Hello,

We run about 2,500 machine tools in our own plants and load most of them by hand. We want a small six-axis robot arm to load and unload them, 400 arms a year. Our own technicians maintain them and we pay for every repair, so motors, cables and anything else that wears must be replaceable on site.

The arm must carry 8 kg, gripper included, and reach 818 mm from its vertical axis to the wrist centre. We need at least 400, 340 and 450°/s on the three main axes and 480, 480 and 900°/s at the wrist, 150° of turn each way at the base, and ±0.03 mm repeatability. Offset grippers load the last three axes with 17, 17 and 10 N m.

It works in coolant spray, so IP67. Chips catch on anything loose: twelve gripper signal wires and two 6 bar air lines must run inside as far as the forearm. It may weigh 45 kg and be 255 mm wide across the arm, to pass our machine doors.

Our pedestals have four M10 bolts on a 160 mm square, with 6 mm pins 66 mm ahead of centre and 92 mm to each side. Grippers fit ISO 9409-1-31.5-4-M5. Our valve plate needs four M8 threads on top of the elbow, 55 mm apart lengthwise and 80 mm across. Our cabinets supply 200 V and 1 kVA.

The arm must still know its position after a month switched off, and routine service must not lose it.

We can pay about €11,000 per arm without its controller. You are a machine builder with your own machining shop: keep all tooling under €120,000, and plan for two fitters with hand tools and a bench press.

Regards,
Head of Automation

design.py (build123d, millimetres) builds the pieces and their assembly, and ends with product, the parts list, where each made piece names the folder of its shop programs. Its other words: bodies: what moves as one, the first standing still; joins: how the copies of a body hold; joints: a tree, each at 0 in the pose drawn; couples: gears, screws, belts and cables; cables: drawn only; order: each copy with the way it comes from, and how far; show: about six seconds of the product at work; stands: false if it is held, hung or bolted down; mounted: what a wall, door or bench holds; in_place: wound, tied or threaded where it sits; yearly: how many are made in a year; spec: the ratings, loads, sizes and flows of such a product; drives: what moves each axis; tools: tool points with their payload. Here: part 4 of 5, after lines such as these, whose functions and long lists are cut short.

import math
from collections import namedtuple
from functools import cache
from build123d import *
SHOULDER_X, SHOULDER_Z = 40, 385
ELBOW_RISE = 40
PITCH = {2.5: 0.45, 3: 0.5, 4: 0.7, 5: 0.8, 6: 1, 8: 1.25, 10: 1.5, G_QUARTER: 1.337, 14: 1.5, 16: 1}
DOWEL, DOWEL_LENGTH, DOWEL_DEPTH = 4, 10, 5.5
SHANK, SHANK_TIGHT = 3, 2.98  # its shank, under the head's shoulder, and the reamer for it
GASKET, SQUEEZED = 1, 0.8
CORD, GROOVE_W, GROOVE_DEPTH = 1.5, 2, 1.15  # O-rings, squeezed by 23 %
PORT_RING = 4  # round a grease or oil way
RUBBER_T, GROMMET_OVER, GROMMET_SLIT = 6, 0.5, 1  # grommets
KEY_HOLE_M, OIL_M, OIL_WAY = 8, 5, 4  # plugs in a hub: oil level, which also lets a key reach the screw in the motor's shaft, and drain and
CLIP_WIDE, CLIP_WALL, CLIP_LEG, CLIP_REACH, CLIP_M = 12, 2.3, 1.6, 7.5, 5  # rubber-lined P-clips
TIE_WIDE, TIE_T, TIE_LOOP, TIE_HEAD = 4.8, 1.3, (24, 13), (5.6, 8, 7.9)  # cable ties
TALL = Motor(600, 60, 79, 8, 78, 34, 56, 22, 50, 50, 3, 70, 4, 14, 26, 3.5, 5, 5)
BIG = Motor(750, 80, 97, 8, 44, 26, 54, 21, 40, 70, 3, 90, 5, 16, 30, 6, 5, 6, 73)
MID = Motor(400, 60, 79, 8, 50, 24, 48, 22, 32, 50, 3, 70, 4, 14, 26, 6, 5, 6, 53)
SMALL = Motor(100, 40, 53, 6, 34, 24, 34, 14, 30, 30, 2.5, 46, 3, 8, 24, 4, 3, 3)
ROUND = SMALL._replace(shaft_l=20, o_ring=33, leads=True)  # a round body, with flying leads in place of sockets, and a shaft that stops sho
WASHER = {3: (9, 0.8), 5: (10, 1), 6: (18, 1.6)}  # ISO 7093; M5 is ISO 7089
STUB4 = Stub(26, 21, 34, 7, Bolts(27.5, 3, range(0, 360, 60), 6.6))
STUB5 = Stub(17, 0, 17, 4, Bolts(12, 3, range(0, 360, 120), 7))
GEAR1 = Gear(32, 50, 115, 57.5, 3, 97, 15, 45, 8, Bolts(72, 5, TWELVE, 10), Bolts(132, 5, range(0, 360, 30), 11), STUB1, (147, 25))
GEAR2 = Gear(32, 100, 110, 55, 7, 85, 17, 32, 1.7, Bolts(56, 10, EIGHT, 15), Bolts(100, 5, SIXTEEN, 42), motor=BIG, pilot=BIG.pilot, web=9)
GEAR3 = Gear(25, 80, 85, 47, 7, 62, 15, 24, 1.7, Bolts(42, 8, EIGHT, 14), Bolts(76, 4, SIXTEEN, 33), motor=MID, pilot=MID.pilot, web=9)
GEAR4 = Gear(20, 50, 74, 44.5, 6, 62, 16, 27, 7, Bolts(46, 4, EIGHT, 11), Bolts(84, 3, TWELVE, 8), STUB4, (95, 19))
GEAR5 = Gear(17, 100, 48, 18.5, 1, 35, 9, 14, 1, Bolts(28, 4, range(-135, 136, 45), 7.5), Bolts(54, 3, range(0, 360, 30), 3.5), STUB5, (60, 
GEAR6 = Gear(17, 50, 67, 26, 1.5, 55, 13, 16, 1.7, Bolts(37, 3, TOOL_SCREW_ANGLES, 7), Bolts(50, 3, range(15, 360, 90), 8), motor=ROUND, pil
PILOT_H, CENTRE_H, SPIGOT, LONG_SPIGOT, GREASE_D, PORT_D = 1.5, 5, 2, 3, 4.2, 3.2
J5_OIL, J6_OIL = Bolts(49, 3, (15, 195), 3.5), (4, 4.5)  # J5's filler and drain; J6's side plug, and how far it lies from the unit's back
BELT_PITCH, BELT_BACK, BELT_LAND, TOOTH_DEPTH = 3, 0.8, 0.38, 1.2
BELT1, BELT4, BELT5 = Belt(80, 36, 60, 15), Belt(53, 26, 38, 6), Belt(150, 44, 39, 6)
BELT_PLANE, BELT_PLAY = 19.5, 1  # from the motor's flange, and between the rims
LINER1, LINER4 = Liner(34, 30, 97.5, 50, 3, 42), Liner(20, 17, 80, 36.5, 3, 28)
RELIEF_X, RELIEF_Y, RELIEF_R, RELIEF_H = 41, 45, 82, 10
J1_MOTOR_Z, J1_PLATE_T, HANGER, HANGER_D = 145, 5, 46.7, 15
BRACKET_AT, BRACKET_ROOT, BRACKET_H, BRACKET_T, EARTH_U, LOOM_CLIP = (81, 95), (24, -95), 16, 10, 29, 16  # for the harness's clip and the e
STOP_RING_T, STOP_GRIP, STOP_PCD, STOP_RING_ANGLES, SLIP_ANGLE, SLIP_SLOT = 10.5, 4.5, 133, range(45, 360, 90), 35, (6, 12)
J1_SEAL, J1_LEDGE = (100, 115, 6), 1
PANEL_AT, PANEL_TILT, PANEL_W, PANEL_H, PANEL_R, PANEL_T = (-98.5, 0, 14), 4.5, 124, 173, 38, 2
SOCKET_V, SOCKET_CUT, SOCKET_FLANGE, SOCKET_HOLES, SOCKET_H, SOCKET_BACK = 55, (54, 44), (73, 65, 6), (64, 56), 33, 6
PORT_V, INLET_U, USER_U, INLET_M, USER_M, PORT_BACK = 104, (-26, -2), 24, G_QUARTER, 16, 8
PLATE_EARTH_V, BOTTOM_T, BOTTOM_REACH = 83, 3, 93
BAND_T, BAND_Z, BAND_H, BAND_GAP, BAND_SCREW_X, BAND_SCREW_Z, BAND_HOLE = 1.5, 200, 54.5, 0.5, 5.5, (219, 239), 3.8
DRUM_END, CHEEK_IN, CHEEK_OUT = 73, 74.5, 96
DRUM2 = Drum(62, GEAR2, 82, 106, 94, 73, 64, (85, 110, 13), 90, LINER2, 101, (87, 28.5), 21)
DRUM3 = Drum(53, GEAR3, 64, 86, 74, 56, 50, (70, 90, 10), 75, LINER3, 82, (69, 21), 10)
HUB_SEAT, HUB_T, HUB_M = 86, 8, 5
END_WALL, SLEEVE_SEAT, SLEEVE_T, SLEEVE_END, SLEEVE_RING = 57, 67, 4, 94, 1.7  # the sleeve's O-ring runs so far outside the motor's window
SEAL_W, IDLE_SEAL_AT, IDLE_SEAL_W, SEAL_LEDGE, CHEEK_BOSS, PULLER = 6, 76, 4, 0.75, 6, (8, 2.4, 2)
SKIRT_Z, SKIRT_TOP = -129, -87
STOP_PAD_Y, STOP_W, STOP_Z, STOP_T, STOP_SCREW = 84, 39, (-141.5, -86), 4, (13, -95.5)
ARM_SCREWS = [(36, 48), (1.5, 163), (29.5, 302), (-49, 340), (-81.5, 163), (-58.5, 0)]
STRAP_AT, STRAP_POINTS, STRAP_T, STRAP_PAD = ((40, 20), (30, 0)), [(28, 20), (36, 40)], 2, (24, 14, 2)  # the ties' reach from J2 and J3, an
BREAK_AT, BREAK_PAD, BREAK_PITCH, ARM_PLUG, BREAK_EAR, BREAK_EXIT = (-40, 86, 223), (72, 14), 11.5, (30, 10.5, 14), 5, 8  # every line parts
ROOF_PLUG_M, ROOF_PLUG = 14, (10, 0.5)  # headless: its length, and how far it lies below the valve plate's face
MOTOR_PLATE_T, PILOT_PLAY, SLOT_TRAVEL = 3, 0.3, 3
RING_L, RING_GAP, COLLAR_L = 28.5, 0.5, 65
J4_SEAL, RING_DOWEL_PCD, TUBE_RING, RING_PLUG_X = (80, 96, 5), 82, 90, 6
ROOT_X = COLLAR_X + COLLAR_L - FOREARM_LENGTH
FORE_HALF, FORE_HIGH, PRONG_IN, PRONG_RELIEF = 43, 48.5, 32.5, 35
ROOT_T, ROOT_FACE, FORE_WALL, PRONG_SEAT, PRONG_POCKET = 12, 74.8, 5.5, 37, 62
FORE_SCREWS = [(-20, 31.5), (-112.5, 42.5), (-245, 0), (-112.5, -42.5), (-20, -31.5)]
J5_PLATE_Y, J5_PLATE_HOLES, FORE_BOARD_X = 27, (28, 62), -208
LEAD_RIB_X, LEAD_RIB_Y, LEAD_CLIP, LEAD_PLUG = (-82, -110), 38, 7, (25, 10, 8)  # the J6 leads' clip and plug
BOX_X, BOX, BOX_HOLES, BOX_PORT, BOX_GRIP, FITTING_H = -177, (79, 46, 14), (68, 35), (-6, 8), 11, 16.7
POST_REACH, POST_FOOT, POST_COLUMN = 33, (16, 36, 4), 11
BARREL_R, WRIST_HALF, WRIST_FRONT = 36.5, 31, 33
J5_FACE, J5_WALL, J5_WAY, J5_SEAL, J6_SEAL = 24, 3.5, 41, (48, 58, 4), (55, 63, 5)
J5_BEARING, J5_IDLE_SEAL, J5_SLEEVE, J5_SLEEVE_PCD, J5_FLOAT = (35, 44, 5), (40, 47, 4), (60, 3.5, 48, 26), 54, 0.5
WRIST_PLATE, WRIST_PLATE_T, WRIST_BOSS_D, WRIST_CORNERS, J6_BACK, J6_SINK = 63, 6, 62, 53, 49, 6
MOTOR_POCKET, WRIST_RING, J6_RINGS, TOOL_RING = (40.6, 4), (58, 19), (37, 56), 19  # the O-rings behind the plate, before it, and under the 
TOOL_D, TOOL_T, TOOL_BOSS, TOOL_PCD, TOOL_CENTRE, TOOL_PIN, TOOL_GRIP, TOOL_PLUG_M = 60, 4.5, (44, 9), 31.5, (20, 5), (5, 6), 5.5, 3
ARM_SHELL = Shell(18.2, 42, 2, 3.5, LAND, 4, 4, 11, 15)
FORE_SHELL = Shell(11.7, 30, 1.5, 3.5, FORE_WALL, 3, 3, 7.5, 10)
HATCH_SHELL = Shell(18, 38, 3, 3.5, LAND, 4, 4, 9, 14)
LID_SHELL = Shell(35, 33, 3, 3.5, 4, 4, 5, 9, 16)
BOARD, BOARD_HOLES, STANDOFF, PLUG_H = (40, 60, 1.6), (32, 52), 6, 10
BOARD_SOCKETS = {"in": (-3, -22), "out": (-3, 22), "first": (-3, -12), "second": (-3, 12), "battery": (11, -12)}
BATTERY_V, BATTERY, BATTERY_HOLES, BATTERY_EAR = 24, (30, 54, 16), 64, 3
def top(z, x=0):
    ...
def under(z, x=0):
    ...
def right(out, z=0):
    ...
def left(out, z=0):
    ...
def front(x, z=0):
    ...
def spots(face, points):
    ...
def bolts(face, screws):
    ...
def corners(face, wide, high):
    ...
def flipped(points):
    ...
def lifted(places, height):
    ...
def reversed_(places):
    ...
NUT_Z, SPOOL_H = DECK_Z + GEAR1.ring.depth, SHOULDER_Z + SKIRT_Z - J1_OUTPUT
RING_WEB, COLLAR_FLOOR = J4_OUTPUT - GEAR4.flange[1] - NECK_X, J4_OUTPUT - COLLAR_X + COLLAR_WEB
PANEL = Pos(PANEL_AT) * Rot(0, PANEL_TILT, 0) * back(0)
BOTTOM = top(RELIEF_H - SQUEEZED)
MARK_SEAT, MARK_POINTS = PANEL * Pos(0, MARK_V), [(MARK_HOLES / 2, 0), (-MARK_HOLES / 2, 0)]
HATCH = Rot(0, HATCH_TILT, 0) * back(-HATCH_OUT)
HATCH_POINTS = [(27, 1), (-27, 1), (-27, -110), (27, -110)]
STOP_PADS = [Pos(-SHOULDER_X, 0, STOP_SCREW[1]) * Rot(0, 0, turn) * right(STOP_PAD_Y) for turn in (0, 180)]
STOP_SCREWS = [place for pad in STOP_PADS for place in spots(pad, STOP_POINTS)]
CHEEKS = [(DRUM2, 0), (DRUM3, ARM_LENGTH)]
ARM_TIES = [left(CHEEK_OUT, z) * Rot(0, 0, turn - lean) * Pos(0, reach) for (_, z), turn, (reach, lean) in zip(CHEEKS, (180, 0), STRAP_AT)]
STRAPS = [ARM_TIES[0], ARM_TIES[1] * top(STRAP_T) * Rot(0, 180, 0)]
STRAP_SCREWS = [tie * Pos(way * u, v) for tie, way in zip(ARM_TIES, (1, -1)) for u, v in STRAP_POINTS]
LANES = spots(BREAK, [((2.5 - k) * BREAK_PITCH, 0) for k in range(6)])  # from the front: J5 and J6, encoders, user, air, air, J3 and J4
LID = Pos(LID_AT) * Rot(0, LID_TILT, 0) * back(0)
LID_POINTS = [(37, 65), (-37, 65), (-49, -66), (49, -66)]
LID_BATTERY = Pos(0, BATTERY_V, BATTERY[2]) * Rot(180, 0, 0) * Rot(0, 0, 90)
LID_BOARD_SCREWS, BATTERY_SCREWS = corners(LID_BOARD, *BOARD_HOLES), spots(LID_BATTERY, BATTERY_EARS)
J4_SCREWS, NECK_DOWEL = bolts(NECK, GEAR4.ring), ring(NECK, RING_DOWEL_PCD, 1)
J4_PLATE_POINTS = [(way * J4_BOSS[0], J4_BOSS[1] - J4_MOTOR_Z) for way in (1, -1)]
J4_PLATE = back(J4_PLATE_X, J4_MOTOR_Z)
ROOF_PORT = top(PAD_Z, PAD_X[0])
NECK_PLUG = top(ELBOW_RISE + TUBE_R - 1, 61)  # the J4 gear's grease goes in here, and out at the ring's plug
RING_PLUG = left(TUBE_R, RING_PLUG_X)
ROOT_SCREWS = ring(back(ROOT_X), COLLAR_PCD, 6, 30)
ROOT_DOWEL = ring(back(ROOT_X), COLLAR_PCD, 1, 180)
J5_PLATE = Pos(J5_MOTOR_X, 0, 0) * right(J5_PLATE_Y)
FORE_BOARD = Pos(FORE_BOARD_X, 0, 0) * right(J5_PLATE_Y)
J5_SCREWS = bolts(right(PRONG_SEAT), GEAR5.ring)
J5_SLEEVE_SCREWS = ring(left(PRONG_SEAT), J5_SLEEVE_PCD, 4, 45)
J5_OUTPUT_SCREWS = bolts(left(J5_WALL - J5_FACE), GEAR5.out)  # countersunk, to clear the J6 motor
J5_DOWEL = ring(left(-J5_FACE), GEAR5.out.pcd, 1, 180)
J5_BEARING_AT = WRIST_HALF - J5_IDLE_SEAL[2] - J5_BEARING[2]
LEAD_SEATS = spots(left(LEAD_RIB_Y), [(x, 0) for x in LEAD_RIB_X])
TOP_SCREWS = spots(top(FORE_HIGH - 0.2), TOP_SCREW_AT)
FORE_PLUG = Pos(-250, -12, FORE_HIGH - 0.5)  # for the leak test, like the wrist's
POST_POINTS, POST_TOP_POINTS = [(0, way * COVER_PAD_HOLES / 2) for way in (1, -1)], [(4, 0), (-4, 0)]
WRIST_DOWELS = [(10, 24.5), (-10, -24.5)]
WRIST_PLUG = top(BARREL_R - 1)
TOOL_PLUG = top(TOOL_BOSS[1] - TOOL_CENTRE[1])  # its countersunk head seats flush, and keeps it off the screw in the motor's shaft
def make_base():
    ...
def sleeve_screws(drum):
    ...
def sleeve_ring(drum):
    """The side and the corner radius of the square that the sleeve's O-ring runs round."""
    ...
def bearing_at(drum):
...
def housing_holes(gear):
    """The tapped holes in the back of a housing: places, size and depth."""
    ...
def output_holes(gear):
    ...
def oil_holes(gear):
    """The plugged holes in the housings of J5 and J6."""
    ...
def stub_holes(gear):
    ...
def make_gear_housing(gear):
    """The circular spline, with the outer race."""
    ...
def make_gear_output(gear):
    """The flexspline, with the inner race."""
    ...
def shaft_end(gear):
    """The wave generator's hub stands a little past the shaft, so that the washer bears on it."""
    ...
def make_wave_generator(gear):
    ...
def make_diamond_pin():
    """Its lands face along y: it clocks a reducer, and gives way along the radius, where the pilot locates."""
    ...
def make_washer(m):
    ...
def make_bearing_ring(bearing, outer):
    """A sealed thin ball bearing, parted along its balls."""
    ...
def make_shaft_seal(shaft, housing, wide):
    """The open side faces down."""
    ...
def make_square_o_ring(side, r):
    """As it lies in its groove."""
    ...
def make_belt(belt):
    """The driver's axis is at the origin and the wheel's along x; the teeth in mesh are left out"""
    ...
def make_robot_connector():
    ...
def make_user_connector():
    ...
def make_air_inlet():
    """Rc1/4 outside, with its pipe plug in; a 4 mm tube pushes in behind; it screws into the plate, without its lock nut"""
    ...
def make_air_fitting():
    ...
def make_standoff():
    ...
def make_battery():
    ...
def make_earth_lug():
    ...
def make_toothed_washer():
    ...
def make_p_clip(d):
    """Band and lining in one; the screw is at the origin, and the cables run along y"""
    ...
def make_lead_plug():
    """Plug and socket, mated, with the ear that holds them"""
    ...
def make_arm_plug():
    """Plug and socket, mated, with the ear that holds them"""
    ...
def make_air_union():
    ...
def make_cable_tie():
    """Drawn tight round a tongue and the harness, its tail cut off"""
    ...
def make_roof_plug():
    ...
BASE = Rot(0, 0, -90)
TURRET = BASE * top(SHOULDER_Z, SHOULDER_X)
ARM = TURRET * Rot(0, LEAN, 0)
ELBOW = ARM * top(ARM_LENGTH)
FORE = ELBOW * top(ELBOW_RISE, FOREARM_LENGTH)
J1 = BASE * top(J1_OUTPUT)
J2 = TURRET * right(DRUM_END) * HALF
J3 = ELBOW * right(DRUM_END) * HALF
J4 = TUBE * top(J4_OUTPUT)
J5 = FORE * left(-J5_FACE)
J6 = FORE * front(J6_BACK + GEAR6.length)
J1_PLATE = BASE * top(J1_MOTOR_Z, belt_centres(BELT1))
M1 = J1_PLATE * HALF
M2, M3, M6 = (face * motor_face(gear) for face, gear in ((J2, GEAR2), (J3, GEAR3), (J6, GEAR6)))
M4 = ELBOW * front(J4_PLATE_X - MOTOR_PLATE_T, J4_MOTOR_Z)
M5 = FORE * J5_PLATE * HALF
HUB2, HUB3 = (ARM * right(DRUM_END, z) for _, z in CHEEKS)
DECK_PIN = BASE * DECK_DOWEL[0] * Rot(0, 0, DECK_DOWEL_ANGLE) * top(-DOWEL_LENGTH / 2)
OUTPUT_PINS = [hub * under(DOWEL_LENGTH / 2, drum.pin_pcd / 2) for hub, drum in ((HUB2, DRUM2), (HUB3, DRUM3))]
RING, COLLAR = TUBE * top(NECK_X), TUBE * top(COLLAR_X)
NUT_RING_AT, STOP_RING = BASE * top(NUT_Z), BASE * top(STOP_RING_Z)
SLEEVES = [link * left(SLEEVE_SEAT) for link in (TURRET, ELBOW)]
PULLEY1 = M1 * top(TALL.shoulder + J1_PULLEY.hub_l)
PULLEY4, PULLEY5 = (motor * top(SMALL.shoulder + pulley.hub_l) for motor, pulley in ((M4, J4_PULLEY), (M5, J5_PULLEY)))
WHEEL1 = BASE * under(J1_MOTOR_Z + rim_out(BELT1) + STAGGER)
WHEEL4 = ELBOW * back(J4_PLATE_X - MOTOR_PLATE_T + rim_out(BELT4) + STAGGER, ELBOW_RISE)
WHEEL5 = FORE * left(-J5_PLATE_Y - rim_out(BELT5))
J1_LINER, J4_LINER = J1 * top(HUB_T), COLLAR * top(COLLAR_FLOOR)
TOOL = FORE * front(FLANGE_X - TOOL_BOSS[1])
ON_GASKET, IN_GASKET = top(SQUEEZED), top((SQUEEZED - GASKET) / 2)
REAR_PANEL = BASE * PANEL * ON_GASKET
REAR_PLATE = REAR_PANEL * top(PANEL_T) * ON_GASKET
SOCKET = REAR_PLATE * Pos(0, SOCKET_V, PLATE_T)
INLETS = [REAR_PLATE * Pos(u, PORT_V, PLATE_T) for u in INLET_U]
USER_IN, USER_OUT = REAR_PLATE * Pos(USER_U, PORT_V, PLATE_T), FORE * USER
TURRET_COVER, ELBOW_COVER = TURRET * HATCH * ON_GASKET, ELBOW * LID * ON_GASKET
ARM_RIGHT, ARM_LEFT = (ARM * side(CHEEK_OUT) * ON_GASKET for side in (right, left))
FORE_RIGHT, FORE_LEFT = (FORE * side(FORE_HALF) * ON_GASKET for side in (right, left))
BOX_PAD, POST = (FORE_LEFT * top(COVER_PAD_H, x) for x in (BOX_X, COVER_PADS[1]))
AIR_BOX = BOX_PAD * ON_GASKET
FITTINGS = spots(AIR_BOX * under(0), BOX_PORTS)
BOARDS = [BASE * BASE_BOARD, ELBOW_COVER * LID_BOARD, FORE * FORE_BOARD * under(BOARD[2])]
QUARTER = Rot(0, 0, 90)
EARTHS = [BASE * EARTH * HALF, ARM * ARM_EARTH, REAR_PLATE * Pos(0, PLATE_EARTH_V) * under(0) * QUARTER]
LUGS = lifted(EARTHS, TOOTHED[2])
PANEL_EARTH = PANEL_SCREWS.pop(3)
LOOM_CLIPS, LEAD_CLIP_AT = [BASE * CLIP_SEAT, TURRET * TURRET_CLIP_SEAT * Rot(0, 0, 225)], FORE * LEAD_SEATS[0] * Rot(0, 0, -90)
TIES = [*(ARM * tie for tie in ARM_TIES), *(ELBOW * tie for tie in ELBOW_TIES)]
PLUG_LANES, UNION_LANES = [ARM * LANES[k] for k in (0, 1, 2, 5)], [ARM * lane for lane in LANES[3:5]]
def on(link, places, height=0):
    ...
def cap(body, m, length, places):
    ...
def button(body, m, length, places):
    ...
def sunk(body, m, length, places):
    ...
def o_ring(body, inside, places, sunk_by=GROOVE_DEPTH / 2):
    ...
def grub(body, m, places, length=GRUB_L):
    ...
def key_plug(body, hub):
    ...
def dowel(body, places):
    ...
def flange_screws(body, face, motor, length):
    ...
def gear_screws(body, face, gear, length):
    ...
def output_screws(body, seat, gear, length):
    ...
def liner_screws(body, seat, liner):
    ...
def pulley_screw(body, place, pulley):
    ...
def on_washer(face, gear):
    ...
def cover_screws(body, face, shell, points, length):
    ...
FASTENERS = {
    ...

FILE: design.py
    "Stop screw": button("turret", 5, 12, on(TURRET, STOP_SCREWS, STOP_T + WASHER[5][1])),
    "Turret cover screw": cover_screws("turret", TURRET_COVER, HATCH_SHELL, HATCH_POINTS, 12),
    "J2 motor screw": flange_screws("turret", M2, BIG, 16),
    "J2 motor O-ring": o_ring("turret", BIG.o_ring, [M2]),
    "J2 web O-ring": o_ring("turret", BIG.pilot + 1, [J2 * top(-GEAR2.length)]),
    "J2 reducer screw": gear_screws("turret", J2, GEAR2, 50),
    "J2 shaft screw": cap("J2 rotor", 6, 16, on_washer(J2, GEAR2)),
    "J2 sleeve screw": cap("turret", 3, 10, on(TURRET, sleeve_screws(DRUM2), SLEEVE_T)),
    "J2 output screw": output_screws("lower arm", HUB2 * top(HUB_T), GEAR2, 20),
    "J2 key plug": key_plug("lower arm", HUB2),
    "J2 oil plug": grub("lower arm", OIL_M, on(HUB2, oil_ports(DRUM2, HUB_T)), HUB_T),
    "J2 port O-ring": o_ring("lower arm", PORT_RING, on(HUB2, oil_ports(DRUM2))),
    "J2 hub O-ring": o_ring("lower arm", GEAR2.centre + 1, [HUB2]),
    "J2 hub screw": cap("lower arm", HUB_M, 16, on(ARM, hub_screws(*CHEEKS[0]), HUB_T)),
    "Hub dowel": dowel("lower arm", on(ARM, hub_dowel(*CHEEKS[0]) + hub_dowel(*CHEEKS[1]))),
    "J3 output screw": output_screws("lower arm", HUB3 * top(HUB_T), GEAR3, 20),
    "J3 key plug": key_plug("lower arm", HUB3),
    "J3 oil plug": grub("lower arm", OIL_M, on(HUB3, oil_ports(DRUM3, HUB_T)), HUB_T),
    "J3 port O-ring": o_ring("lower arm", PORT_RING, on(HUB3, oil_ports(DRUM3))),
    "J3 hub O-ring": o_ring("lower arm", GEAR3.centre + 1, [HUB3]),
    "J3 hub screw": cap("lower arm", HUB_M, 16, on(ARM, hub_screws(*CHEEKS[1]), HUB_T)),
    "Strap screw": button("lower arm", 4, 8, on(ARM, STRAP_SCREWS, STRAP_T)),
    "Arm plug screw": button("lower arm", 3, 8, on(ARM, LANES, CLIP_LEG)),
    "Arm earth screw": button("lower arm", 4, 8, lifted(LUGS[1:2], 1)),
    "Right arm cover screw": cover_screws("lower arm", ARM_RIGHT, ARM_SHELL, ARM_SCREWS, 12),
    "Left arm cover screw": cover_screws("lower arm", ARM_LEFT, ARM_SHELL, flipped(ARM_SCREWS), 12),
    "J3 motor screw": flange_screws("elbow", M3, MID, 16),
    "J3 motor O-ring": o_ring("elbow", MID.o_ring, [M3]),
    "J3 web O-ring": o_ring("elbow", MID.pilot + 1, [J3 * top(-GEAR3.length)]),
    "J3 reducer screw": gear_screws("elbow", J3, GEAR3, 40),
    "J3 shaft screw": cap("J3 rotor", 6, 16, on_washer(J3, GEAR3)),
    "J3 sleeve screw": cap("elbow", 3, 10, on(ELBOW, sleeve_screws(DRUM3), SLEEVE_T)),
    "Neck plug": button("elbow", 4, 5, on(ELBOW, [NECK_PLUG])),
    "Elbow board screw": button("elbow", 3, 6, corners(BOARDS[1] * top(BOARD[2]), *BOARD_HOLES)),
    "Battery screw": button("elbow", 3, 8, on(ELBOW_COVER, BATTERY_SCREWS, BATTERY_EAR)),
    "Elbow cover screw": cover_screws("elbow", ELBOW_COVER, LID_SHELL, LID_POINTS, 12),
    "J4 motor screw": flange_screws("elbow", M4, SMALL, 10),
    "J4 plate screw": cap("elbow", 4, 10, spots(ELBOW * J4_PLATE * top(MOTOR_PLATE_T), J4_PLATE_POINTS)),
    "Neck dowel": dowel("elbow", on(ELBOW, NECK_DOWEL)),
    "Neck O-ring": o_ring("elbow", TUBE_RING, [RING * under(0)]),
    "Ring plug": grub("elbow", 4, on(RING, [RING_PLUG], -0.2)),
    "J4 reducer screw": cap("elbow", GEAR4.ring.m, 30, on(ELBOW, J4_SCREWS, RING_WEB + GEAR4.ring.depth)),
    "J4 pulley screw": pulley_screw("J4 rotor", PULLEY4, J4_PULLEY),
    "J4 wheel screw": cap("J4 input", STUB4.screws.m, 18, on(WHEEL4, wheel_screws(J4_WHEEL))),
    "J4 output screw": output_screws("forearm", J4_LINER, GEAR4, 16),
    "Liner screw": liner_screws("forearm", J4_LINER, LINER4),
    "Forearm plug": grub("forearm", 4, on(FORE, [FORE_PLUG])),
    "Collar dowel": dowel("forearm", on(FORE, ROOT_DOWEL)),
    "Collar O-ring": o_ring("forearm", TUBE_RING, [COLLAR * top(COLLAR_L)]),
    "Collar screw": cap("forearm", 5, 25, reversed_(on(FORE, ROOT_SCREWS, -ROOT_T))),
    "Forearm board screw": button("forearm", 3, 6, corners(FORE * FORE_BOARD * top(BOARD[2]), *BOARD_HOLES)),
    "Right forearm cover screw": cover_screws("forearm", FORE_RIGHT, FORE_SHELL, FORE_SCREWS, 8),
    "Left forearm cover screw": cover_screws("forearm", FORE_LEFT, FORE_SHELL, FORE_SCREWS, 8),
    "Forearm top screw": button("forearm", 3, 5, on(FORE, TOP_SCREWS)),
    "Lead clip screw": button("forearm", CLIP_M, 10, [LEAD_CLIP_AT * top(CLIP_LEG)]),
    "Lead plug screw": button("forearm", 3, 8, on(FORE, LEAD_SEATS[1:], CLIP_LEG)),
    "Air box screw": cap("forearm", 3, 16, corners(AIR_BOX * top(BOX_GRIP), *BOX_HOLES)),
    "Air outlet plug": button("forearm", 5, 6, on(AIR_BOX, box_outlets())),
    "Post screw": button("forearm", 4, 8, spots(POST * top(POST_FOOT[2]), POST_POINTS)),
    "J5 motor screw": flange_screws("forearm", M5, SMALL, 10),
    "J5 plate screw": cap("forearm", 4, 12, corners(FORE * J5_PLATE * top(MOTOR_PLATE_T), *J5_PLATE_HOLES)),
    "J5 reducer screw": button("forearm", GEAR5.ring.m, 8, on(FORE, J5_SCREWS, GEAR5.ring.depth)),
    "J5 oil plug": grub("forearm", J5_OIL.m, on(J5, oil_holes(GEAR5)[0]), 3),
    "J5 sleeve screw": cap("forearm", 2.5, 8, on(FORE, J5_SLEEVE_SCREWS, J5_SLEEVE[1])),
    "J5 pulley screw": pulley_screw("J5 rotor", PULLEY5, J5_PULLEY),
    "J5 wheel screw": button("J5 input", STUB5.screws.m, 8, on(WHEEL5, wheel_screws(J5_WHEEL))),
    "J5 dowel": dowel("wrist", on(FORE, J5_DOWEL)),
    "J5 output screw": sunk("wrist", GEAR5.out.m, 10, on(FORE, J5_OUTPUT_SCREWS)),
    "Wrist plug": button("wrist", 4, 8, on(FORE, [WRIST_PLUG])),
    "Wrist dowel": dowel("wrist", spots(FORE * front(WRIST_FRONT), WRIST_DOWELS)),
    "Wrist plate screw": cap("wrist", 4, 12, corners(FORE * front(WRIST_FRONT + WRIST_PLATE_T), WRIST_CORNERS, WRIST_CORNERS)),
    "J6 motor screw": flange_screws("wrist", M6, ROUND, 10),
    "J6 motor O-ring": o_ring("wrist", ROUND.o_ring, [M6]),
    "J6 inner O-ring": o_ring("wrist", J6_RINGS[0], [FORE * front(J6_BACK)]),
    "J6 outer O-ring": o_ring("wrist", J6_RINGS[1], [FORE * front(J6_BACK)]),
    "J6 reducer screw": cap("wrist", 3, 16, reversed_(bolts(FORE * front(WRIST_FRONT + J6_SINK), GEAR6.ring))),
    "J6 oil plug": grub("wrist", J6_OIL[0], on(J6, oil_holes(GEAR6)[0], -0.2)),
    "J6 shaft screw": button("J6 rotor", 3, 8, on_washer(J6, GEAR6)),
    "Flange screw": output_screws("flange", TOOL * top(TOOL_GRIP), GEAR6, 10),
    "Flange O-ring": o_ring("flange", TOOL_RING, [TOOL]),
    "Flange plug": sunk("flange", TOOL_PLUG_M, 6, [TOOL * TOOL_PLUG]),
}


def fasteners(name):
    kind = FASTENERS[name]
    return [place * kind.make(*kind.sizes) for place in kind.places]


if __name__ == "__main__":
    band, stop, strap, board, standoff = make_band(), make_stop_plate(), make_cable_strap(), make_encoder_board(), make_standoff()
    arm_seal, fore_seal, inlet, user, fitting = make_arm_gasket(), make_forearm_gasket(), make_air_inlet(), make_user_connector(), make_air_fitting()
    earth_lug, toothed, pad, loom_clip = make_earth_lug(), make_toothed_washer(), make_cable_pad(), make_p_clip(LOOM_CLIP)
    tie, arm_plug, air_union, diamond_pin = make_cable_tie(), make_arm_plug(), make_air_union(), make_diamond_pin()
    assembly = Compound(children=[
        BASE * make_base(),  # Base
        BASE * top(RELIEF_H - SQUEEZED) * IN_GASKET * make_bottom_gasket(),  # Bottom gasket
        BASE * BOTTOM * top(-BOTTOM_T) * make_bottom_plate(),  # Bottom plate
        *[place * standoff for place in corners(BOARDS[0] * top(-STANDOFF), *BOARD_HOLES)],  # Standoff
        *[place * board for place in BOARDS],  # Encoder board
        *[place * earth_lug for place in LUGS],  # Earth lug
        *[place * toothed for place in (*EARTHS, PANEL_EARTH)],  # Toothed washer
        *[place * loom_clip for place in LOOM_CLIPS],  # Loom clip
        BASE * MARK_SEAT * make_zero_mark(),  # Zero mark
        BASE * PANEL * IN_GASKET * make_panel_gasket(),  # Panel gasket
        REAR_PANEL * make_panel(),  # Panel
        REAR_PANEL * top(PANEL_T) * IN_GASKET * make_plate_gasket(),  # Plate gasket
        REAR_PLATE * make_connector_plate(),  # Connector plate
        SOCKET * make_robot_connector(),  # Robot connector
        *[place * inlet for place in INLETS],  # Air inlet
        *[place * user for place in (USER_IN, USER_OUT)],  # User connector
        *[BASE * Rot(0, 0, turn) * top(BAND_Z) * band for turn in (0, 180)],  # Band
        DECK_PIN * diamond_pin,  # Deck pin
        NUT_RING_AT * make_nut_ring(),  # Nut ring
        STOP_RING * make_stop_ring(),  # Stop ring
        STOP_RING * under(STOP_RING_T) * make_shaft_seal(*J1_SEAL),  # J1 seal
        M1 * make_stator(TALL),  # Tall stator
        M1 * make_rotor(TALL),  # Tall rotor
        M1 * make_brake(TALL),  # Tall brake
        M1 * make_encoder(TALL),  # Tall encoder
        M2 * make_stator(BIG),  # Large stator
        M2 * make_rotor(BIG),  # Large rotor
        M2 * make_brake(BIG),  # Large brake
        M2 * make_encoder(BIG),  # Large encoder
        M3 * make_stator(MID),  # Medium stator
        M3 * make_rotor(MID),  # Medium rotor
        M3 * make_brake(MID),  # Medium brake
        M3 * make_encoder(MID),  # Medium encoder
        *[place * make_stator(SMALL) for place in (M4, M5)],  # Small stator
        *[place * make_rotor(SMALL) for place in (M4, M5)],  # Small rotor
        *[place * make_brake(SMALL) for place in (M4, M5)],  # Small brake
        *[place * make_encoder(SMALL) for place in (M4, M5)],  # Small encoder
        M6 * make_stator(ROUND),  # Round stator
        M6 * make_rotor(ROUND),  # Round rotor
        M6 * make_brake(ROUND),  # Round brake
        M6 * make_encoder(ROUND),  # Round encoder
        *[face * shaft_end(gear) * make_washer(6) for face, gear in ((J2, GEAR2), (J3, GEAR3))],  # Large washer
        J6 * shaft_end(GEAR6) * make_washer(3),  # Small washer

        J1_PLATE * make_j1_motor_plate(),  # J1 motor plate
        PULLEY1 * make_j1_pulley(),  # J1 pulley
        WHEEL1 * make_j1_wheel(),  # J1 wheel
        M1 * top(BELT_PLANE) * make_belt(BELT1),  # J1 belt
        J1 * make_gear_housing(GEAR1),  # J1 circular spline
        J1 * make_gear_output(GEAR1),  # J1 flexspline
        J1 * make_wave_generator(GEAR1),  # J1 wave generator
        J1 * make_j1_spool(),  # J1 spool
        J1_LINER * make_j1_liner(),  # J1 liner
        TURRET * make_turret(),  # Turret
        *[place * stop for place in on(TURRET, STOP_PADS)],  # Stop plate
        TURRET * HATCH * IN_GASKET * make_turret_gasket(),  # Turret gasket
        TURRET_COVER * make_turret_cover(),  # Turret cover
        J2 * make_gear_housing(GEAR2),  # J2 circular spline
        HUB2 * make_gear_output(GEAR2),  # J2 flexspline
        J2 * make_wave_generator(GEAR2),  # J2 wave generator
        J2 * top(-GEAR2.nose) * make_shaft_seal(GEAR2.out_d, GEAR2.od, SEAL_W),  # J2 drive seal
        HUB2 * make_j2_hub(),  # J2 hub
        *[place * diamond_pin for place in OUTPUT_PINS],  # Output pin
        SLEEVES[0] * make_j2_sleeve(),  # J2 sleeve
        SLEEVES[0] * top(GROOVE_DEPTH / 2) * make_square_o_ring(*sleeve_ring(DRUM2)),  # J2 sleeve O-ring
        SLEEVES[0] * under(0) * make_j2_liner(),  # J2 liner
        TURRET * right(-IDLE_SEAL_AT - IDLE_SEAL_W) * make_shaft_seal(DRUM2.track, DRUM2.bearing[1], IDLE_SEAL_W),  # J2 idle seal
        TURRET * left(bearing_at(DRUM2)) * make_bearing_ring(DRUM2.bearing, False),  # J2 inner ring
        TURRET * left(bearing_at(DRUM2)) * make_bearing_ring(DRUM2.bearing, True),  # J2 outer ring
        ARM * make_lower_arm(),  # Lower arm
        *[place * strap for place in on(ARM, STRAPS)],  # Cable strap
        *[place * pad for place in on(ARM, ARM_TIES, STRAP_T)],  # Cable pad
        *[place * tie for place in TIES],  # Cable tie
        *[place * arm_plug for place in PLUG_LANES],  # Arm plug
        *[place * air_union for place in UNION_LANES],  # Air union
        *[ARM * right(y) * IN_GASKET * arm_seal for y in (CHEEK_OUT, -CHEEK_OUT - SQUEEZED)],  # Arm gasket
        ARM_RIGHT * make_right_arm_cover(),  # Right arm cover
        ARM_LEFT * make_left_arm_cover(),  # Left arm cover
        J3 * make_gear_housing(GEAR3),  # J3 circular spline
        HUB3 * make_gear_output(GEAR3),  # J3 flexspline
        J3 * make_wave_generator(GEAR3),  # J3 wave generator
        J3 * top(-GEAR3.nose) * make_shaft_seal(GEAR3.out_d, GEAR3.od, SEAL_W),  # J3 drive seal
        HUB3 * make_j3_hub(),  # J3 hub
        SLEEVES[1] * make_j3_sleeve(),  # J3 sleeve
        SLEEVES[1] * top(GROOVE_DEPTH / 2) * make_square_o_ring(*sleeve_ring(DRUM3)),  # J3 sleeve O-ring
        SLEEVES[1] * under(0) * make_j3_liner(),  # J3 liner
        ELBOW * right(-IDLE_SEAL_AT - IDLE_SEAL_W) * make_shaft_seal(DRUM3.track, DRUM3.bearing[1], IDLE_SEAL_W),  # J3 idle seal
        ELBOW * left(bearing_at(DRUM3)) * make_bearing_ring(DRUM3.bearing, False),  # J3 inner ring
        ELBOW * left(bearing_at(DRUM3)) * make_bearing_ring(DRUM3.bearing, True),  # J3 outer ring
        ELBOW * make_elbow_housing(),  # Elbow housing
        ELBOW * ROOF_PORT * top(-ROOF_PLUG[1]) * make_roof_plug(),  # Roof plug
        ELBOW * LID * IN_GASKET * make_elbow_gasket(),  # Elbow gasket
        ELBOW_COVER * make_elbow_cover(),  # Elbow cover
        ELBOW_COVER * LID_BATTERY * make_battery(),  # Battery
        ELBOW * J4_PLATE * make_j4_motor_plate(),  # J4 motor plate
        PULLEY4 * make_j4_pulley(),  # J4 pulley
        WHEEL4 * make_j4_wheel(),  # J4 wheel
        M4 * top(BELT_PLANE) * Rot(0, 0, -90) * make_belt(BELT4),  # J4 belt
        J4 * make_gear_housing(GEAR4),  # J4 circular spline
        J4 * make_gear_output(GEAR4),  # J4 flexspline
        J4 * make_wave_generator(GEAR4),  # J4 wave generator
        RING * make_j4_ring(),  # J4 ring
        RING * under(RING_L) * make_shaft_seal(*J4_SEAL),  # J4 seal
        J4_LINER * make_j4_liner(),  # J4 liner
        COLLAR * make_j4_collar(),  # J4 collar
        FORE * make_forearm(),  # Forearm
        FORE * front(ROOT_X + SPIGOT + 1) * make_root_grommet(),  # Root grommet
        *[FORE * side(FORE_HALF) * IN_GASKET * fore_seal for side in (right, left)],  # Forearm gasket
        FORE_RIGHT * make_right_forearm_cover(),  # Right forearm cover
        FORE_LEFT * make_left_forearm_cover(),  # Left forearm cover
        BOX_PAD * IN_GASKET * make_box_gasket(),  # Box gasket
        AIR_BOX * make_air_box(),  # Air box
        *[place * fitting for place in FITTINGS],  # Air fitting
        POST * make_cable_post(),  # Cable post
        FORE * J5_PLATE * make_j5_motor_plate(),  # J5 motor plate
        PULLEY5 * make_j5_pulley(),  # J5 pulley
        WHEEL5 * make_j5_wheel(),  # J5 wheel
        FORE * J5_PLATE * top(BELT_PLANE) * make_belt(BELT5),  # J5 belt
        J5 * make_gear_housing(GEAR5),  # J5 circular spline
        J5 * make_gear_output(GEAR5),  # J5 flexspline
        J5 * make_wave_generator(GEAR5),  # J5 wave generator
        FORE * left(PRONG_SEAT) * make_j5_sleeve(),  # J5 sleeve
        FORE * right(-J5_BEARING_AT) * make_j5_liner(),  # J5 liner
        FORE * left(J5_BEARING_AT) * make_j5_grommet(),  # J5 grommet
        LEAD_CLIP_AT * make_p_clip(LEAD_CLIP),  # Lead clip
        FORE * LEAD_SEATS[1] * make_lead_plug(),  # Lead plug
        FORE * left(J5_BEARING_AT) * make_bearing_ring(J5_BEARING, False),  # J5 inner ring
        FORE * left(J5_BEARING_AT) * make_bearing_ring(J5_BEARING, True),  # J5 outer ring
        FORE * right(-WRIST_HALF) * make_shaft_seal(*J5_IDLE_SEAL),  # J5 idle seal
        FORE * right(WRIST_HALF - J5_SEAL[2]) * make_shaft_seal(*J5_SEAL),  # J5 drive seal
        J6 * top(-GEAR6.nose - J6_SEAL[2]) * make_shaft_seal(*J6_SEAL),  # J6 seal
        FORE * make_wrist_body(),  # Wrist body
        FORE * front(WRIST_FRONT) * make_wrist_plate(),  # Wrist plate
        FORE * front(WRIST_FRONT + GROOVE_DEPTH / 2) * make_square_o_ring(*WRIST_RING),  # Wrist O-ring
        J6 * make_gear_housing(GEAR6),  # J6 circular spline
        J6 * make_gear_output(GEAR6),  # J6 flexspline
        J6 * make_wave_generator(GEAR6),  # J6 wave generator
        TOOL * make_tool_flange(),  # Tool flange
        *fasteners("Bottom screw"),  # Bottom screw
        *fasteners("Base board screw"),  # Base board screw
        *fasteners("Earth screw"),  # Earth screw
        *fasteners("Plate earth screw"),  # Plate earth screw
        *fasteners("Panel earth screw"),  # Panel earth screw
        *fasteners("Base clip screw"),  # Base clip screw
        *fasteners("Mark screw"),  # Mark screw
        *fasteners("Panel screw"),  # Panel screw
        *fasteners("Plate screw"),  # Plate screw
        *fasteners("Connector screw"),  # Connector screw
        *fasteners("Base plug"),  # Base plug
        *fasteners("Band screw"),  # Band screw
        *fasteners("Deck dowel"),  # Deck dowel
        *fasteners("Deck screw"),  # Deck screw
        *fasteners("Grease O-ring"),  # Grease O-ring
        *fasteners("Deck O-ring"),  # Deck O-ring
        *fasteners("Nut ring O-ring"),  # Nut ring O-ring
        *fasteners("Stop ring washer"),  # Stop ring washer
        *fasteners("Stop ring screw"),  # Stop ring screw
        *fasteners("J1 motor screw"),  # J1 motor screw
        *fasteners("J1 plate screw"),  # J1 plate screw
        *fasteners("J1 pulley screw"),  # J1 pulley screw
        *fasteners("J1 wheel screw"),  # J1 wheel screw
        *fasteners("J1 output screw"),  # J1 output screw
        *fasteners("J1 liner screw"),  # J1 liner screw
        *fasteners("Spool dowel"),  # Spool dowel
        *fasteners("Spool screw"),  # Spool screw
        *fasteners("Spool O-ring"),  # Spool O-ring
        *fasteners("Turret clip screw"),  # Turret clip screw
        *fasteners("Stop washer"),  # Stop washer
        *fasteners("Stop screw"),  # Stop screw
        *fasteners("Turret cover screw"),  # Turret cover screw
        *fasteners("J2 motor screw"),  # J2 motor screw
        *fasteners("J2 motor O-ring"),  # J2 motor O-ring
        *fasteners("J2 web O-ring"),  # J2 web O-ring
        *fasteners("J2 reducer screw"),  # J2 reducer screw
        *fasteners("J2 shaft screw"),  # J2 shaft screw
        *fasteners("J2 sleeve screw"),  # J2 sleeve screw
        *fasteners("J2 output screw"),  # J2 output screw
        *fasteners("J2 key plug"),  # J2 key plug
        *fasteners("J2 oil plug"),  # J2 oil plug
        *fasteners("J2 port O-ring"),  # J2 port O-ring
        *fasteners("J2 hub O-ring"),  # J2 hub O-ring
        *fasteners("J2 hub screw"),  # J2 hub screw
        *fasteners("Hub dowel"),  # Hub dowel
        *fasteners("J3 output screw"),  # J3 output screw
        *fasteners("J3 key plug"),  # J3 key plug
        *fasteners("J3 oil plug"),  # J3 oil plug
        *fasteners("J3 port O-ring"),  # J3 port O-ring
        *fasteners("J3 hub O-ring"),  # J3 hub O-ring
        *fasteners("J3 hub screw"),  # J3 hub screw
        *fasteners("Strap screw"),  # Strap screw
        *fasteners("Arm plug screw"),  # Arm plug screw
        *fasteners("Arm earth screw"),  # Arm earth screw
        *fasteners("Right arm cover screw"),  # Right arm cover screw
        *fasteners("Left arm cover screw"),  # Left arm cover screw
        *fasteners("J3 motor screw"),  # J3 motor screw
        *fasteners("J3 motor O-ring"),  # J3 motor O-ring
        *fasteners("J3 web O-ring"),  # J3 web O-ring
        *fasteners("J3 reducer screw"),  # J3 reducer screw
        *fasteners("J3 shaft screw"),  # J3 shaft screw
        *fasteners("J3 sleeve screw"),  # J3 sleeve screw
        *fasteners("Neck plug"),  # Neck plug
        *fasteners("Elbow board screw"),  # Elbow board screw
        *fasteners("Battery screw"),  # Battery screw
        *fasteners("Elbow cover screw"),  # Elbow cover screw
        *fasteners("J4 motor screw"),  # J4 motor screw
        *fasteners("J4 plate screw"),  # J4 plate screw
        *fasteners("Neck dowel"),  # Neck dowel
        *fasteners("Neck O-ring"),  # Neck O-ring
        *fasteners("Ring plug"),  # Ring plug
        *fasteners("J4 reducer screw"),  # J4 reducer screw
        *fasteners("J4 pulley screw"),  # J4 pulley screw
        *fasteners("J4 wheel screw"),  # J4 wheel screw
        *fasteners("J4 output screw"),  # J4 output screw
        *fasteners("Liner screw"),  # Liner screw
        *fasteners("Forearm plug"),  # Forearm plug
        *fasteners("Collar dowel"),  # Collar dowel
        *fasteners("Collar O-ring"),  # Collar O-ring
        *fasteners("Collar screw"),  # Collar screw
        *fasteners("Forearm board screw"),  # Forearm board screw
        *fasteners("Right forearm cover screw"),  # Right forearm cover screw
        *fasteners("Left forearm cover screw"),  # Left forearm cover screw
        *fasteners("Forearm top screw"),  # Forearm top screw
        *fasteners("Lead clip screw"),  # Lead clip screw
        *fasteners("Lead plug screw"),  # Lead plug screw
        *fasteners("Air box screw"),  # Air box screw
        *fasteners("Air outlet plug"),  # Air outlet plug
        *fasteners("Post screw"),  # Post screw
        *fasteners("J5 motor screw"),  # J5 motor screw
        *fasteners("J5 plate screw"),  # J5 plate screw
        *fasteners("J5 reducer screw"),  # J5 reducer screw
        *fasteners("J5 oil plug"),  # J5 oil plug
        *fasteners("J5 sleeve screw"),  # J5 sleeve screw
        *fasteners("J5 pulley screw"),  # J5 pulley screw
        *fasteners("J5 wheel screw"),  # J5 wheel screw
        *fasteners("J5 dowel"),  # J5 dowel
        *fasteners("J5 output screw"),  # J5 output screw
        *fasteners("Wrist plug"),  # Wrist plug
        *fasteners("Wrist dowel"),  # Wrist dowel
        *fasteners("Wrist plate screw"),  # Wrist plate screw
        *fasteners("J6 motor screw"),  # J6 motor screw
        *fasteners("J6 motor O-ring"),  # J6 motor O-ring
        *fasteners("J6 inner O-ring"),  # J6 inner O-ring
        *fasteners("J6 outer O-ring"),  # J6 outer O-ring
        *fasteners("J6 reducer screw"),  # J6 reducer screw
        *fasteners("J6 oil plug"),  # J6 oil plug
        *fasteners("J6 shaft screw"),  # J6 shaft screw
        *fasteners("Flange screw"),  # Flange screw
        *fasteners("Flange O-ring"),  # Flange O-ring
        *fasteners("Flange plug"),  # Flange plug
    ])


# Words of the parts list
def xyz(vector):
    return [round(value, 3) for value in vector]


def way(place):
    return xyz(Plane(place).z_dir)


def copies(*names):
    """A name stands for its first copy, or for all copies of a fastener."""
    counts = {**{name: len(kind.places) for name, kind in FASTENERS.items()}, **SETS}
    return [copy for name in names for copy in ([name] if name.rpartition("-")[2].isdigit() else [f"{name}-{k + 1}" for k in range(counts.get(name, 1))])]


def body(name, *pieces):
    return copies(*pieces, *(fastener for fastener, kind in FASTENERS.items() if kind.body == name))


def made(material, finish, *names):
    return {name: {"folder": name.lower().replace(" ", "_"), "material": material, "finish": finish} for name in names}


def threads(places, m, depth, male=False):
    return [{"male": male, "d": m, "pitch": PITCH[m], "from": xyz(place.position), "to": xyz((place * top(-depth)).position)} for place in places]


def bought(name, material, finish, grams, **more):
    return {"bought": name, "material": material, "finish": finish, "grams": grams, **more}


def servo(size, motor, body, rpm, grams):
    name = f"AC servo motor {motor.watts} W 200 V, {motor.frame} frame, {body}, {rpm} rpm, with shaft oil seal, 24 V brake and absolute encoder"
    return {
        f"{size} stator": bought(name, "steel", "black paint", grams[0]),
        f"{size} rotor": bought(name, "steel", "ground steel", grams[1], threads=threads([top(motor.shaft_l)], motor.end_m, 2.7 * motor.end_m)),
        f"{size} brake": bought(name, "steel", "dark grey paint", grams[2]),
        f"{size} encoder": bought(name, "plastic", "black plastic", grams[3]),
    }


def reducer(joint, gear, kind, torques, grams, finish="ground steel"):
    build = ("greased" if gear in (GEAR1, GEAR4) else "for oil") + (", its input shaft sealed and in two ball bearings" if gear.stub else "")
    name = f"strain wave reducer, {kind} unit {gear.size}, {gear.ratio} to 1, {torques[0]} N m rated and {torques[1]} peak, with crossed roller bearing, {build}"
    tapped = (threads(*housing_holes(gear)) if gear is GEAR6 else []) + (threads(*oil_holes(gear)) if gear in (GEAR5, GEAR6) else [])
    return {
        f"{joint} circular spline": bought(name, "steel", finish, grams[0], threads=tapped),
        f"{joint} flexspline": bought(name, "steel", finish, grams[1], threads=threads(*output_holes(gear))),
        f"{joint} wave generator": bought(name, "steel", "ground steel", grams[2], threads=threads(*stub_holes(gear)) if gear.stub else []),
    }


def bearing(joint, sizes, grams):
    name = "thin section ball bearing {} x {} x {}, sealed".format(*sizes)
    return {f"{joint} {side} ring": bought(name, "bearing steel", "ground steel", grams / 2) for side in ("inner", "outer")}


def seal(shaft, housing, wide, grams):
    return bought(f"rotary shaft seal {shaft} x {housing} x {wide}, type A, nbr", "rubber", "black rubber", grams)


def square_o_ring(side, r):
    inside = round(4 * (side - 2 * r) / math.pi + 2 * r - CORD)
    return bought(f"O-ring {inside} x {CORD}, nbr 70", "rubber", "black rubber", round(inside / 150, 1))


def timing_belt(belt):
    return bought(f"timing belt round-tooth 3 mm, {belt.width} wide, endless, {belt.teeth * BELT_PITCH} long, {belt.teeth} teeth", "rubber", "black rubber", round(belt.teeth * belt.width / 150), flexible=True)


def hinge(name, on_body, moves, place, limits=None):
    return {"name": name, "type": "hinge", "on": on_body, "moves": moves, "at": xyz(place.position), "axis": way(place), **({"range": limits} if limits else {})}


def geared(follows, joint, ratio):
    return {"follows": follows, "drive": joint, "ratio": ratio, "between": copies(f"{joint} wave generator", f"{joint} flexspline"), "unit": True}


def belted(joint):
    return {"follows": f"{joint} rotor", "drive": f"{joint} input", "between": copies(f"{joint} pulley", f"{joint} wheel"), "belt": f"{joint} belt-1"}


def drive(joint, size, copy, rated, peak, speed):
    return {"joint": joint, "by": [f"{size} stator-{copy}", f"{size} rotor-{copy}"], "rated": rated, "peak": peak, "speed": speed, "brake": True}


# Steps of assembly
def first(*names):
    return {"put": copies(*names)}


def put(place, travel, *names):
    """They come in along the z of place."""
    return {"put": [name for name in names if name[0] == "@"] or copies(*names), "from": way(place), "travel": travel}


def fit(name, travel=45):
    """Screws and pins go in along their own axes, those of one direction in one step."""
    steps = {}
    for copy, place in zip(copies(name), FASTENERS[name].places):
        steps.setdefault(tuple(way(place)), []).append(copy)
    return [{"put": names, "from": list(axis), "travel": travel} for axis, names in steps.items()]


def led_in(name, axis, travel, inward, *further):
    """Screws with little room over their heads come in sideways. From its place, each goes back by travel, toward the axis by inward, and further."""
    steps = []
    for copy, place in zip(copies(name), FASTENERS[name].places):
        back_ = Plane(place).z_dir
        across = back_.cross(back_.cross(place.position - axis.position)).normalized()
        steps.append({"put": [copy], "path": [xyz(move) for move in (back_ * travel, across * inward, *further)]})
    return steps


def fits(*names):
    return [step for name in names for step in fit(name)]


def group(name, *steps):
    return {"group": name, "steps": list(steps)}


def unit(joint):
    return [f"{joint} {part}" for part in ("circular spline", "flexspline", "wave generator")]


def motor_parts(size, copy=1):
    return [f"{size} {part}-{copy}" for part in ("stator", "rotor", "brake", "encoder")]


def drum_gear(joint, face):
    return [*fit(f"{joint} web O-ring", 70), put(face, 60, *unit(joint)), *fit(f"{joint} reducer screw"), put(face, 15, f"{joint} drive seal")]


def cheeks(joint, hub, size, copy):
    """The motor goes in through the idle cheek, and the driven side is bolted. A ring gauge in the cheek's bore then centres the sleeve while its screws are tightened, and the idle bearing is pressed by both rings up to the sleeve's shoulder."""
    idle = hub * under(0)
    return [
        group(f"{joint} motor", first(*motor_parts(size)), *fit(f"{joint} motor O-ring")),
        group(f"{joint} sleeve", first(f"{joint} sleeve"), put(hub, 35, f"{joint} liner"), put(hub, 10, f"{joint} sleeve O-ring")),
        group(f"{joint} hub", first(f"{joint} hub"), put(idle, 15, f"Output pin-{copy}")),  # pressed on the bench, so that no force goes through the reducer
        put(idle, 150, f"@{joint} motor"), *fit(f"{joint} motor screw", 130), put(hub, 65, f"Large washer-{copy}"), *fit(f"{joint} shaft screw", 80),
        put(hub, 30, f"Hub dowel-{copy}"), *fits(f"{joint} hub O-ring", f"{joint} port O-ring"), put(hub, 40, f"@{joint} hub"),
        *fits(f"{joint} output screw", f"{joint} hub screw", f"{joint} key plug", f"{joint} oil plug"),
        put(idle, 40, f"@{joint} sleeve"), *fit(f"{joint} sleeve screw"), put(idle, 30, f"{joint} idle seal"), put(idle, 25, f"{joint} inner ring", f"{joint} outer ring"),
    ]


def belt_motor(joint, face, size, copy):
    return group(
        f"{joint} motor", first(f"{joint} motor plate"), put(face * under(0), 40, *motor_parts(size, copy)), *fit(f"{joint} motor screw", 140),
        put(face, 30, f"{joint} pulley"), *fit(f"{joint} pulley screw", 10),
    )


def earthed(copy, screw):
    return [put(LUGS[copy - 1], 10, f"Toothed washer-{copy}"), put(LUGS[copy - 1], 10, f"Earth lug-{copy}"), *fit(screw, 15)]


def tied(*numbers):
    return [{"put": [f"Cable tie-{k}"], "in_place": "tied"} for k in numbers]


def closed(face, gasket, cover, screws):
    return [put(face, 15, gasket), put(face, 20, cover), *fit(screws)]


# The harness: its cables lie side by side in two rows, and a station is a body, a point, the heading and the way along a row
# Every line is held on both sides of each joint that it crosses: by two clips at J1, a clip and a tie at J2, two ties at J3, a tie and a grommet at J4, a clip and a grommet at J5
# Between those holds it is loose cores in a braided sleeve, which twists along J1 and J4, winds as a free half turn through the lined sleeves of J2 and J3, and coils at J5
HARNESS_PITCH, BUNDLE_R, COIL_R, COIL_Y = 4.5, 5.8, 21, 46
LINKS = {"base": BASE, "turret": TURRET, "lower arm": ARM, "elbow": ELBOW, "forearm": FORE, "wrist": FORE}
X, Y, Z = Vector(1, 0, 0), Vector(0, 1, 0), Vector(0, 0, 1)


def station(link, at, heading, across=None):
    heading = Vector(heading).normalized()
    sideways = Vector(across) - heading * heading.dot(Vector(across)) if across else None
    return link, LINKS[link] * Plane(origin=at, x_dir=sideways, z_dir=heading).location


def coil(angle):
    """On the J6 leads' turn round the J5 axis."""
    out = X.rotate(Axis.Y, -angle)
    return station("forearm", out * COIL_R + Y * COIL_Y, out.cross(Y), out)


def run(stations, column=0, row=0):
    return [[link, xyz((place * Pos(column * HARNESS_PITCH, row * HARNESS_PITCH)).position), way(place)] for link, place in stations]


def via(link, at, heading):
    return run([station(link, at, heading)])


def leaves(link, socket):
    return run([(link, socket)])


def enters(link, socket):
    return run([(link, socket * under(0))])


def plug(board, name):
    return BOARDS[board] * Pos(*BOARD_SOCKETS[name], BOARD[2] + PLUG_H)


def power(face, motor):
    return face * motor_sockets(motor)[0]


def signal(face, motor):
    return face * motor_sockets(motor)[1]


def cable(d, finish, *parts):
    return {"d": d, "finish": finish, "through": [point_ for part in parts for point_ in part]}


def in_a_clip(link, clip, along, turn):
    loop = clip * Pos(-LOOM_CLIP / 2 - CLIP_REACH, 0, LOOM_CLIP / 2 + CLIP_WALL)
    return [(link, loop * along(end * CLIP_WIDE / 2) * Rot(0, 0, turn)) for end in (-1, 1)]


def in_a_tie(link, tie_, along, turn=0):
    return [(link, tie_ * top(TIE_LOOP[1] - HARNESS_PITCH) * along(end * TIE_WIDE / 2) * Rot(0, 0, turn)) for end in (-1, 1)]


BEHIND_SOCKET = [("base", SOCKET * under(-SOCKET_BACK) * QUARTER)]
THROUGH_J1 = [
    station("base", (-36, 0, 57), X, Z), *in_a_clip("base", LOOM_CLIPS[0], left, -90),
    station("base", (0, 0, J1_MOTOR_Z), Z, -X), station("turret", (-SHOULDER_X, 0, SKIRT_Z - SPOOL_H + HUB_T), Z, -X), *in_a_clip("turret", LOOM_CLIPS[1], right, 0),
]
ROUND_J2 = [
    station("turret", (1, 46, -42), (0.7, 0.6, 0.4), (-0.7, 0.7, 0.2)), station("turret", (14, 71, -27), (0.1, 0.9, 0.4), (-0.9, 0.2, -0.3)),
    station("turret", (9, 95, -9), (-0.4, 0.6, 0.7), (-0.8, 0, -0.5)), station("lower arm", (-4, 104, 15), (-0.4, 0.1, 0.9), -X), *in_a_tie("lower arm", TIES[0], left),
]
ROUND_J3 = [
    station("lower arm", (-19, 102, 275), (0.5, 0.1, 0.8), (-0.8, 0.2, 0.5)), *in_a_tie("lower arm", TIES[1], right, 180), station("elbow", (7, 101, -5), (0.5, -0.4, 0.8), (-0.9, 0, 0.5)),
    station("elbow", (16, 75, 15), (-0.1, -0.9, 0.4), (-0.8, 0.3, 0.5)), station("elbow", (11, 56, 28), (-0.4, -0.6, 0.7), (-0.8, 0.6, 0)), *in_a_tie("elbow", TIES[2], left),
]
THROUGH_J4 = [
    station("elbow", (-6, 9, 41.5), (0.5, -0.8, 0), -X), *in_a_tie("elbow", TIES[3], left), station("elbow", (45, 0, ELBOW_RISE), X, -Y), station("forearm", (ROOT_X + 6, 0, 0), X, -Y),
]
LEAD_Z = -LEAD_CLIP / 2 - CLIP_REACH
TO_THE_LEAD_PLUG = [station("forearm", (-165, 20, -28), (1, 0.3, 0), -Z), station("forearm", (LEAD_RIB_X[1] - LEAD_PLUG[0] / 2, LEAD_RIB_Y + LEAD_PLUG[2] / 2, LEAD_Z), X, -Z)]
INTO_J5 = [
    station("forearm", (LEAD_RIB_X[1] + LEAD_PLUG[0] / 2, LEAD_RIB_Y + LEAD_PLUG[2] / 2, LEAD_Z), X, -Z),
    *(station("forearm", (LEAD_RIB_X[0] + end * CLIP_WIDE / 2, LEAD_RIB_Y + LEAD_CLIP / 2 + CLIP_WALL, LEAD_Z), X, -Z) for end in (-1, 1)),
    station("forearm", (-42, COIL_Y - 1, -20), (1, 0, -0.15), -Z),
    coil(-90), coil(0), station("forearm", (-12, 45, 26), (-0.9, 0.3, -0.4), Z),
    station("wrist", (-19, 50, 9), (0.3, 0, -1), (-0.9, -0.3, -0.2)), station("wrist", (-9, 45, -1), (0.8, -0.6, -0.2), (-0.5, -0.6, -0.7)), station("wrist", (0, J5_BEARING_AT + RUBBER_T, 0), -Y, Z),
]


def bundled(column, row):
    """Along J1 the two rows bow out into a ring, round the J2 motor's two cables."""
    seat = Rot(0, 0, math.copysign(100 - 40 * column, row)) * Pos(BUNDLE_R / HARNESS_PITCH, 0)
    return run(THROUGH_J1, seat.position.X, seat.position.Y)


def from_the_socket(column, row):
    return run(BEHIND_SOCKET, column, row) + bundled(column, row)


def from_a_port(port, column, row):
    return leaves("base", port * under(-PORT_BACK)) + via("base", (-63, -row * HARNESS_PITCH, 88 + column * HARNESS_PITCH), (0.1, 0, -1)) + bundled(column, row)


def parted(d, finish, before, column, row, lane, aside, *after):
    """A line to the elbow or beyond is two cables, which meet at a plug or a union in the left cheek."""
    near, far = (ARM * LANES[lane] * Pos(aside * HARNESS_PITCH, 0) * right(-BREAK_EAR - end, BREAK_EXIT) for end in (ARM_PLUG[0], 0))
    return [cable(d, finish, before, run(ROUND_J2, column, row), leaves("lower arm", near)), cable(d, finish, leaves("lower arm", far), run(ROUND_J3, column - 0.5, row), *after)]


def onto_a_lug(link, lug_):
    return enters(link, lug_ * left(14, 2))


def battery_lead(finish, side):
    start = ELBOW_COVER * under(0) * Pos(4 * side, 10 - BATTERY_V)
    return cable(1.5, finish, leaves("elbow", start), leaves("elbow", start * left(22, 13)), enters("elbow", plug(1, "battery") * Pos(-side, 0)))


POWER, SIGNAL, AIR, EARTHED = "orange plastic", "black rubber", "blue plastic", "green plastic"

SETS = {"Standoff": 4, "Air inlet": 2, "Band": 2, "Stop plate": 2, "Cable strap": 2, "Cable pad": 2, "Arm gasket": 2, "Forearm gasket": 2, "Air fitting": 2, "Arm plug": 4, "Air union": 2, "Output pin": 2}
FINISHES = {"Wrist plate screw": "stainless steel", "Stop washer": "stainless steel", "Stop ring screw": "zinc steel"}
WHITE, BLUE, DARK = "white paint", "#2150c8 paint", "#55534e paint"
UP, DOWN = BASE, BASE * under(0)

product = {
    "name": "Six-axis robot arm",
    "yearly": 400,
    "pieces": {
        **made("aluminium A356", WHITE, "Base", "Turret", "Turret cover", "Lower arm", "Elbow housing", "Elbow cover", "Forearm", "Wrist body"),
        **made("aluminium A356", BLUE, "Right arm cover", "Left arm cover", "Right forearm cover", "Left forearm cover"),
        **made("aluminium 6061-T6", WHITE, "J4 ring", "J4 collar", "Air box", "Cable post", "Zero mark"),
        **made("aluminium 6061-T6", "aluminium", "Wrist plate", "J1 pulley", "J1 wheel", "J4 pulley", "J4 wheel", "J5 pulley", "J5 wheel"),
        **made("steel C45", "blackened steel", "J2 hub", "J3 hub", "J2 sleeve", "J3 sleeve", "J5 sleeve"),
        **made("steel C45", "zinc steel", "Nut ring", "Stop ring"),
        **made("steel C45", "#55534e steel", "Tool flange"),
        **made("steel C45", "nickel", "J1 spool"),
        **made("acetal (POM)", "white plastic", "J1 liner", "J2 liner", "J3 liner", "J4 liner", "J5 liner"),
        **made("aluminium 5052-H32", WHITE, "Band"),
        **made("mild steel S235", DARK, "Panel", "Stop plate"),
        **made("mild steel S235", "zinc steel", "Bottom plate", "Connector plate", "Cable strap", "J1 motor plate", "J4 motor plate", "J5 motor plate"),
        **made("rubber NBR", "black rubber", "Bottom gasket", "Panel gasket", "Plate gasket", "Turret gasket", "Arm gasket", "Elbow gasket", "Forearm gasket"),
        **made("rubber NBR", "black rubber", "Box gasket", "J5 grommet", "Root grommet", "Cable pad"),
        **made("FR4", "green plastic", "Encoder board"),
        **servo("Tall", TALL, "standard body", 6700, (1300, 450, 330, 60)),
        **servo("Large", BIG, "short body", 7000, (1250, 500, 380, 70)),
        **servo("Medium", MID, "short body", 7000, (780, 330, 260, 40)),
        **servo("Small", SMALL, "short body", 8500, (260, 100, 140, 20)),
        **servo("Round", ROUND, "short round body with flying leads", 8500, (220, 100, 130, 20)),
        **reducer("J1", GEAR1, "high-torque flanged hollow", (99, 281), (3060, 900, 400)),
        **reducer("J2", GEAR2, "high-torque cup", (178, 433), (1450, 850, 480)),
        **reducer("J3", GEAR3, "high-torque cup", (82, 178), (780, 400, 220)),
        **reducer("J4", GEAR4, "flanged hollow", (25, 56), (938, 276, 120)),
        **reducer("J5", GEAR5, "flat", (16, 37), (150, 75, 55)),
        **reducer("J6", GEAR6, "flat", (11, 23), (330, 170, 55), DARK),
        **bearing("J2", DRUM2.bearing, 270),
        **bearing("J3", DRUM3.bearing, 138),
        **bearing("J5", J5_BEARING, 15),
        "J1 seal": seal(*J1_SEAL, 30),  # the slim shaft seals are sold cut to size

        "J2 drive seal": seal(GEAR2.out_d, GEAR2.od, SEAL_W, 45),
        "J2 idle seal": seal(DRUM2.track, DRUM2.bearing[1], IDLE_SEAL_W, 22),
        "J3 drive seal": seal(GEAR3.out_d, GEAR3.od, SEAL_W, 32),
        "J3 idle seal": seal(DRUM3.track, DRUM3.bearing[1], IDLE_SEAL_W, 18),
        "J4 seal": seal(*J4_SEAL, 22),
        "J5 drive seal": seal(*J5_SEAL, 7),
        "J5 idle seal": seal(*J5_IDLE_SEAL, 4),
        "J6 seal": seal(*J6_SEAL, 7),
        "J2 sleeve O-ring": square_o_ring(*sleeve_ring(DRUM2)),
        "J3 sleeve O-ring": square_o_ring(*sleeve_ring(DRUM3)),
        "Wrist O-ring": square_o_ring(*WRIST_RING),
        "J1 belt": timing_belt(BELT1),
        "J4 belt": timing_belt(BELT4),
        "J5 belt": timing_belt(BELT5),
        **{name: bought(f"shouldered diamond locating pin, head {DOWEL}, press-fit shank {SHANK}, {DOWEL_LENGTH} long, hardened", "steel", "ground steel", 0.6) for name in ("Deck pin", "Output pin")},
        "Large washer": bought("large washer ISO 7093 M6", "steel", "zinc steel", 2.8),
        "Small washer": bought("large washer ISO 7093 M3", "steel", "zinc steel", 0.35),
        "Standoff": bought("hexagon standoff M3 x 6, male-female", "brass", "nickel", 1.2, threads=threads([top(0)], 3, BOTTOM_T, True) + threads([top(STANDOFF)], 3, STANDOFF - 0.8)),
        "Battery": bought("encoder battery pack 3.6 V 5.2 Ah, lithium thionyl chloride, with fuse", "plastic", "black plastic", 45),
        "Earth lug": bought("ring terminal M4, 2.5 mm2", "copper", "tin", 1),
        "Toothed washer": bought("toothed lock washer DIN 6798 A 4.3", "spring steel", "zinc steel", 0.1),
        "Loom clip": bought(f"rubber-lined P-clip {LOOM_CLIP} x {CLIP_WIDE}, DIN 3016", "steel", "zinc steel", 8),
        "Cable tie": bought("nylon loom tie 4.8 wide, 220 N, cut to length", "pa66", "black plastic", 1.45),
        "Arm plug": bought("wire-to-wire connector, keyed and latched, 12 contacts, 250 V 9 A, with mounting ear", "plastic", "black plastic", 5),
        "Air union": bought("push-in straight union, 4 mm tube, 10 bar, with mounting ear", "plastic", "grey plastic", 4),
        "Lead clip": bought(f"rubber-lined P-clip {LEAD_CLIP} x {CLIP_WIDE}, DIN 3016", "steel", "zinc steel", 4),
        "Lead plug": bought("wire-to-wire connector, keyed and latched, 12 contacts, 250 V 5 A, with mounting ear", "plastic", "black plastic", 3),
        "Roof plug": bought("headless screw plug M14 x 1.5, 10 long, with hexagon socket", "steel", "zinc steel", 10.7, threads=threads([top(0)], ROOF_PLUG_M, ROOF_PLUG[0], True)),
        "Robot connector": bought("heavy-duty modular panel connector, keyed, 16 A 400 V, IP67", "aluminium", "dark grey paint", 190),
        "User connector": bought("round panel connector LF13, 20 contacts, IP67", "brass", "nickel", 22, threads=threads([top(0)], USER_M, PORT_BACK, True)),
        "Air inlet": bought("bulkhead union G1/4, port to 4 mm tube, with pipe plug, 10 bar", "brass", "nickel", 30, threads=threads([top(0)], INLET_M, PORT_BACK, True)),
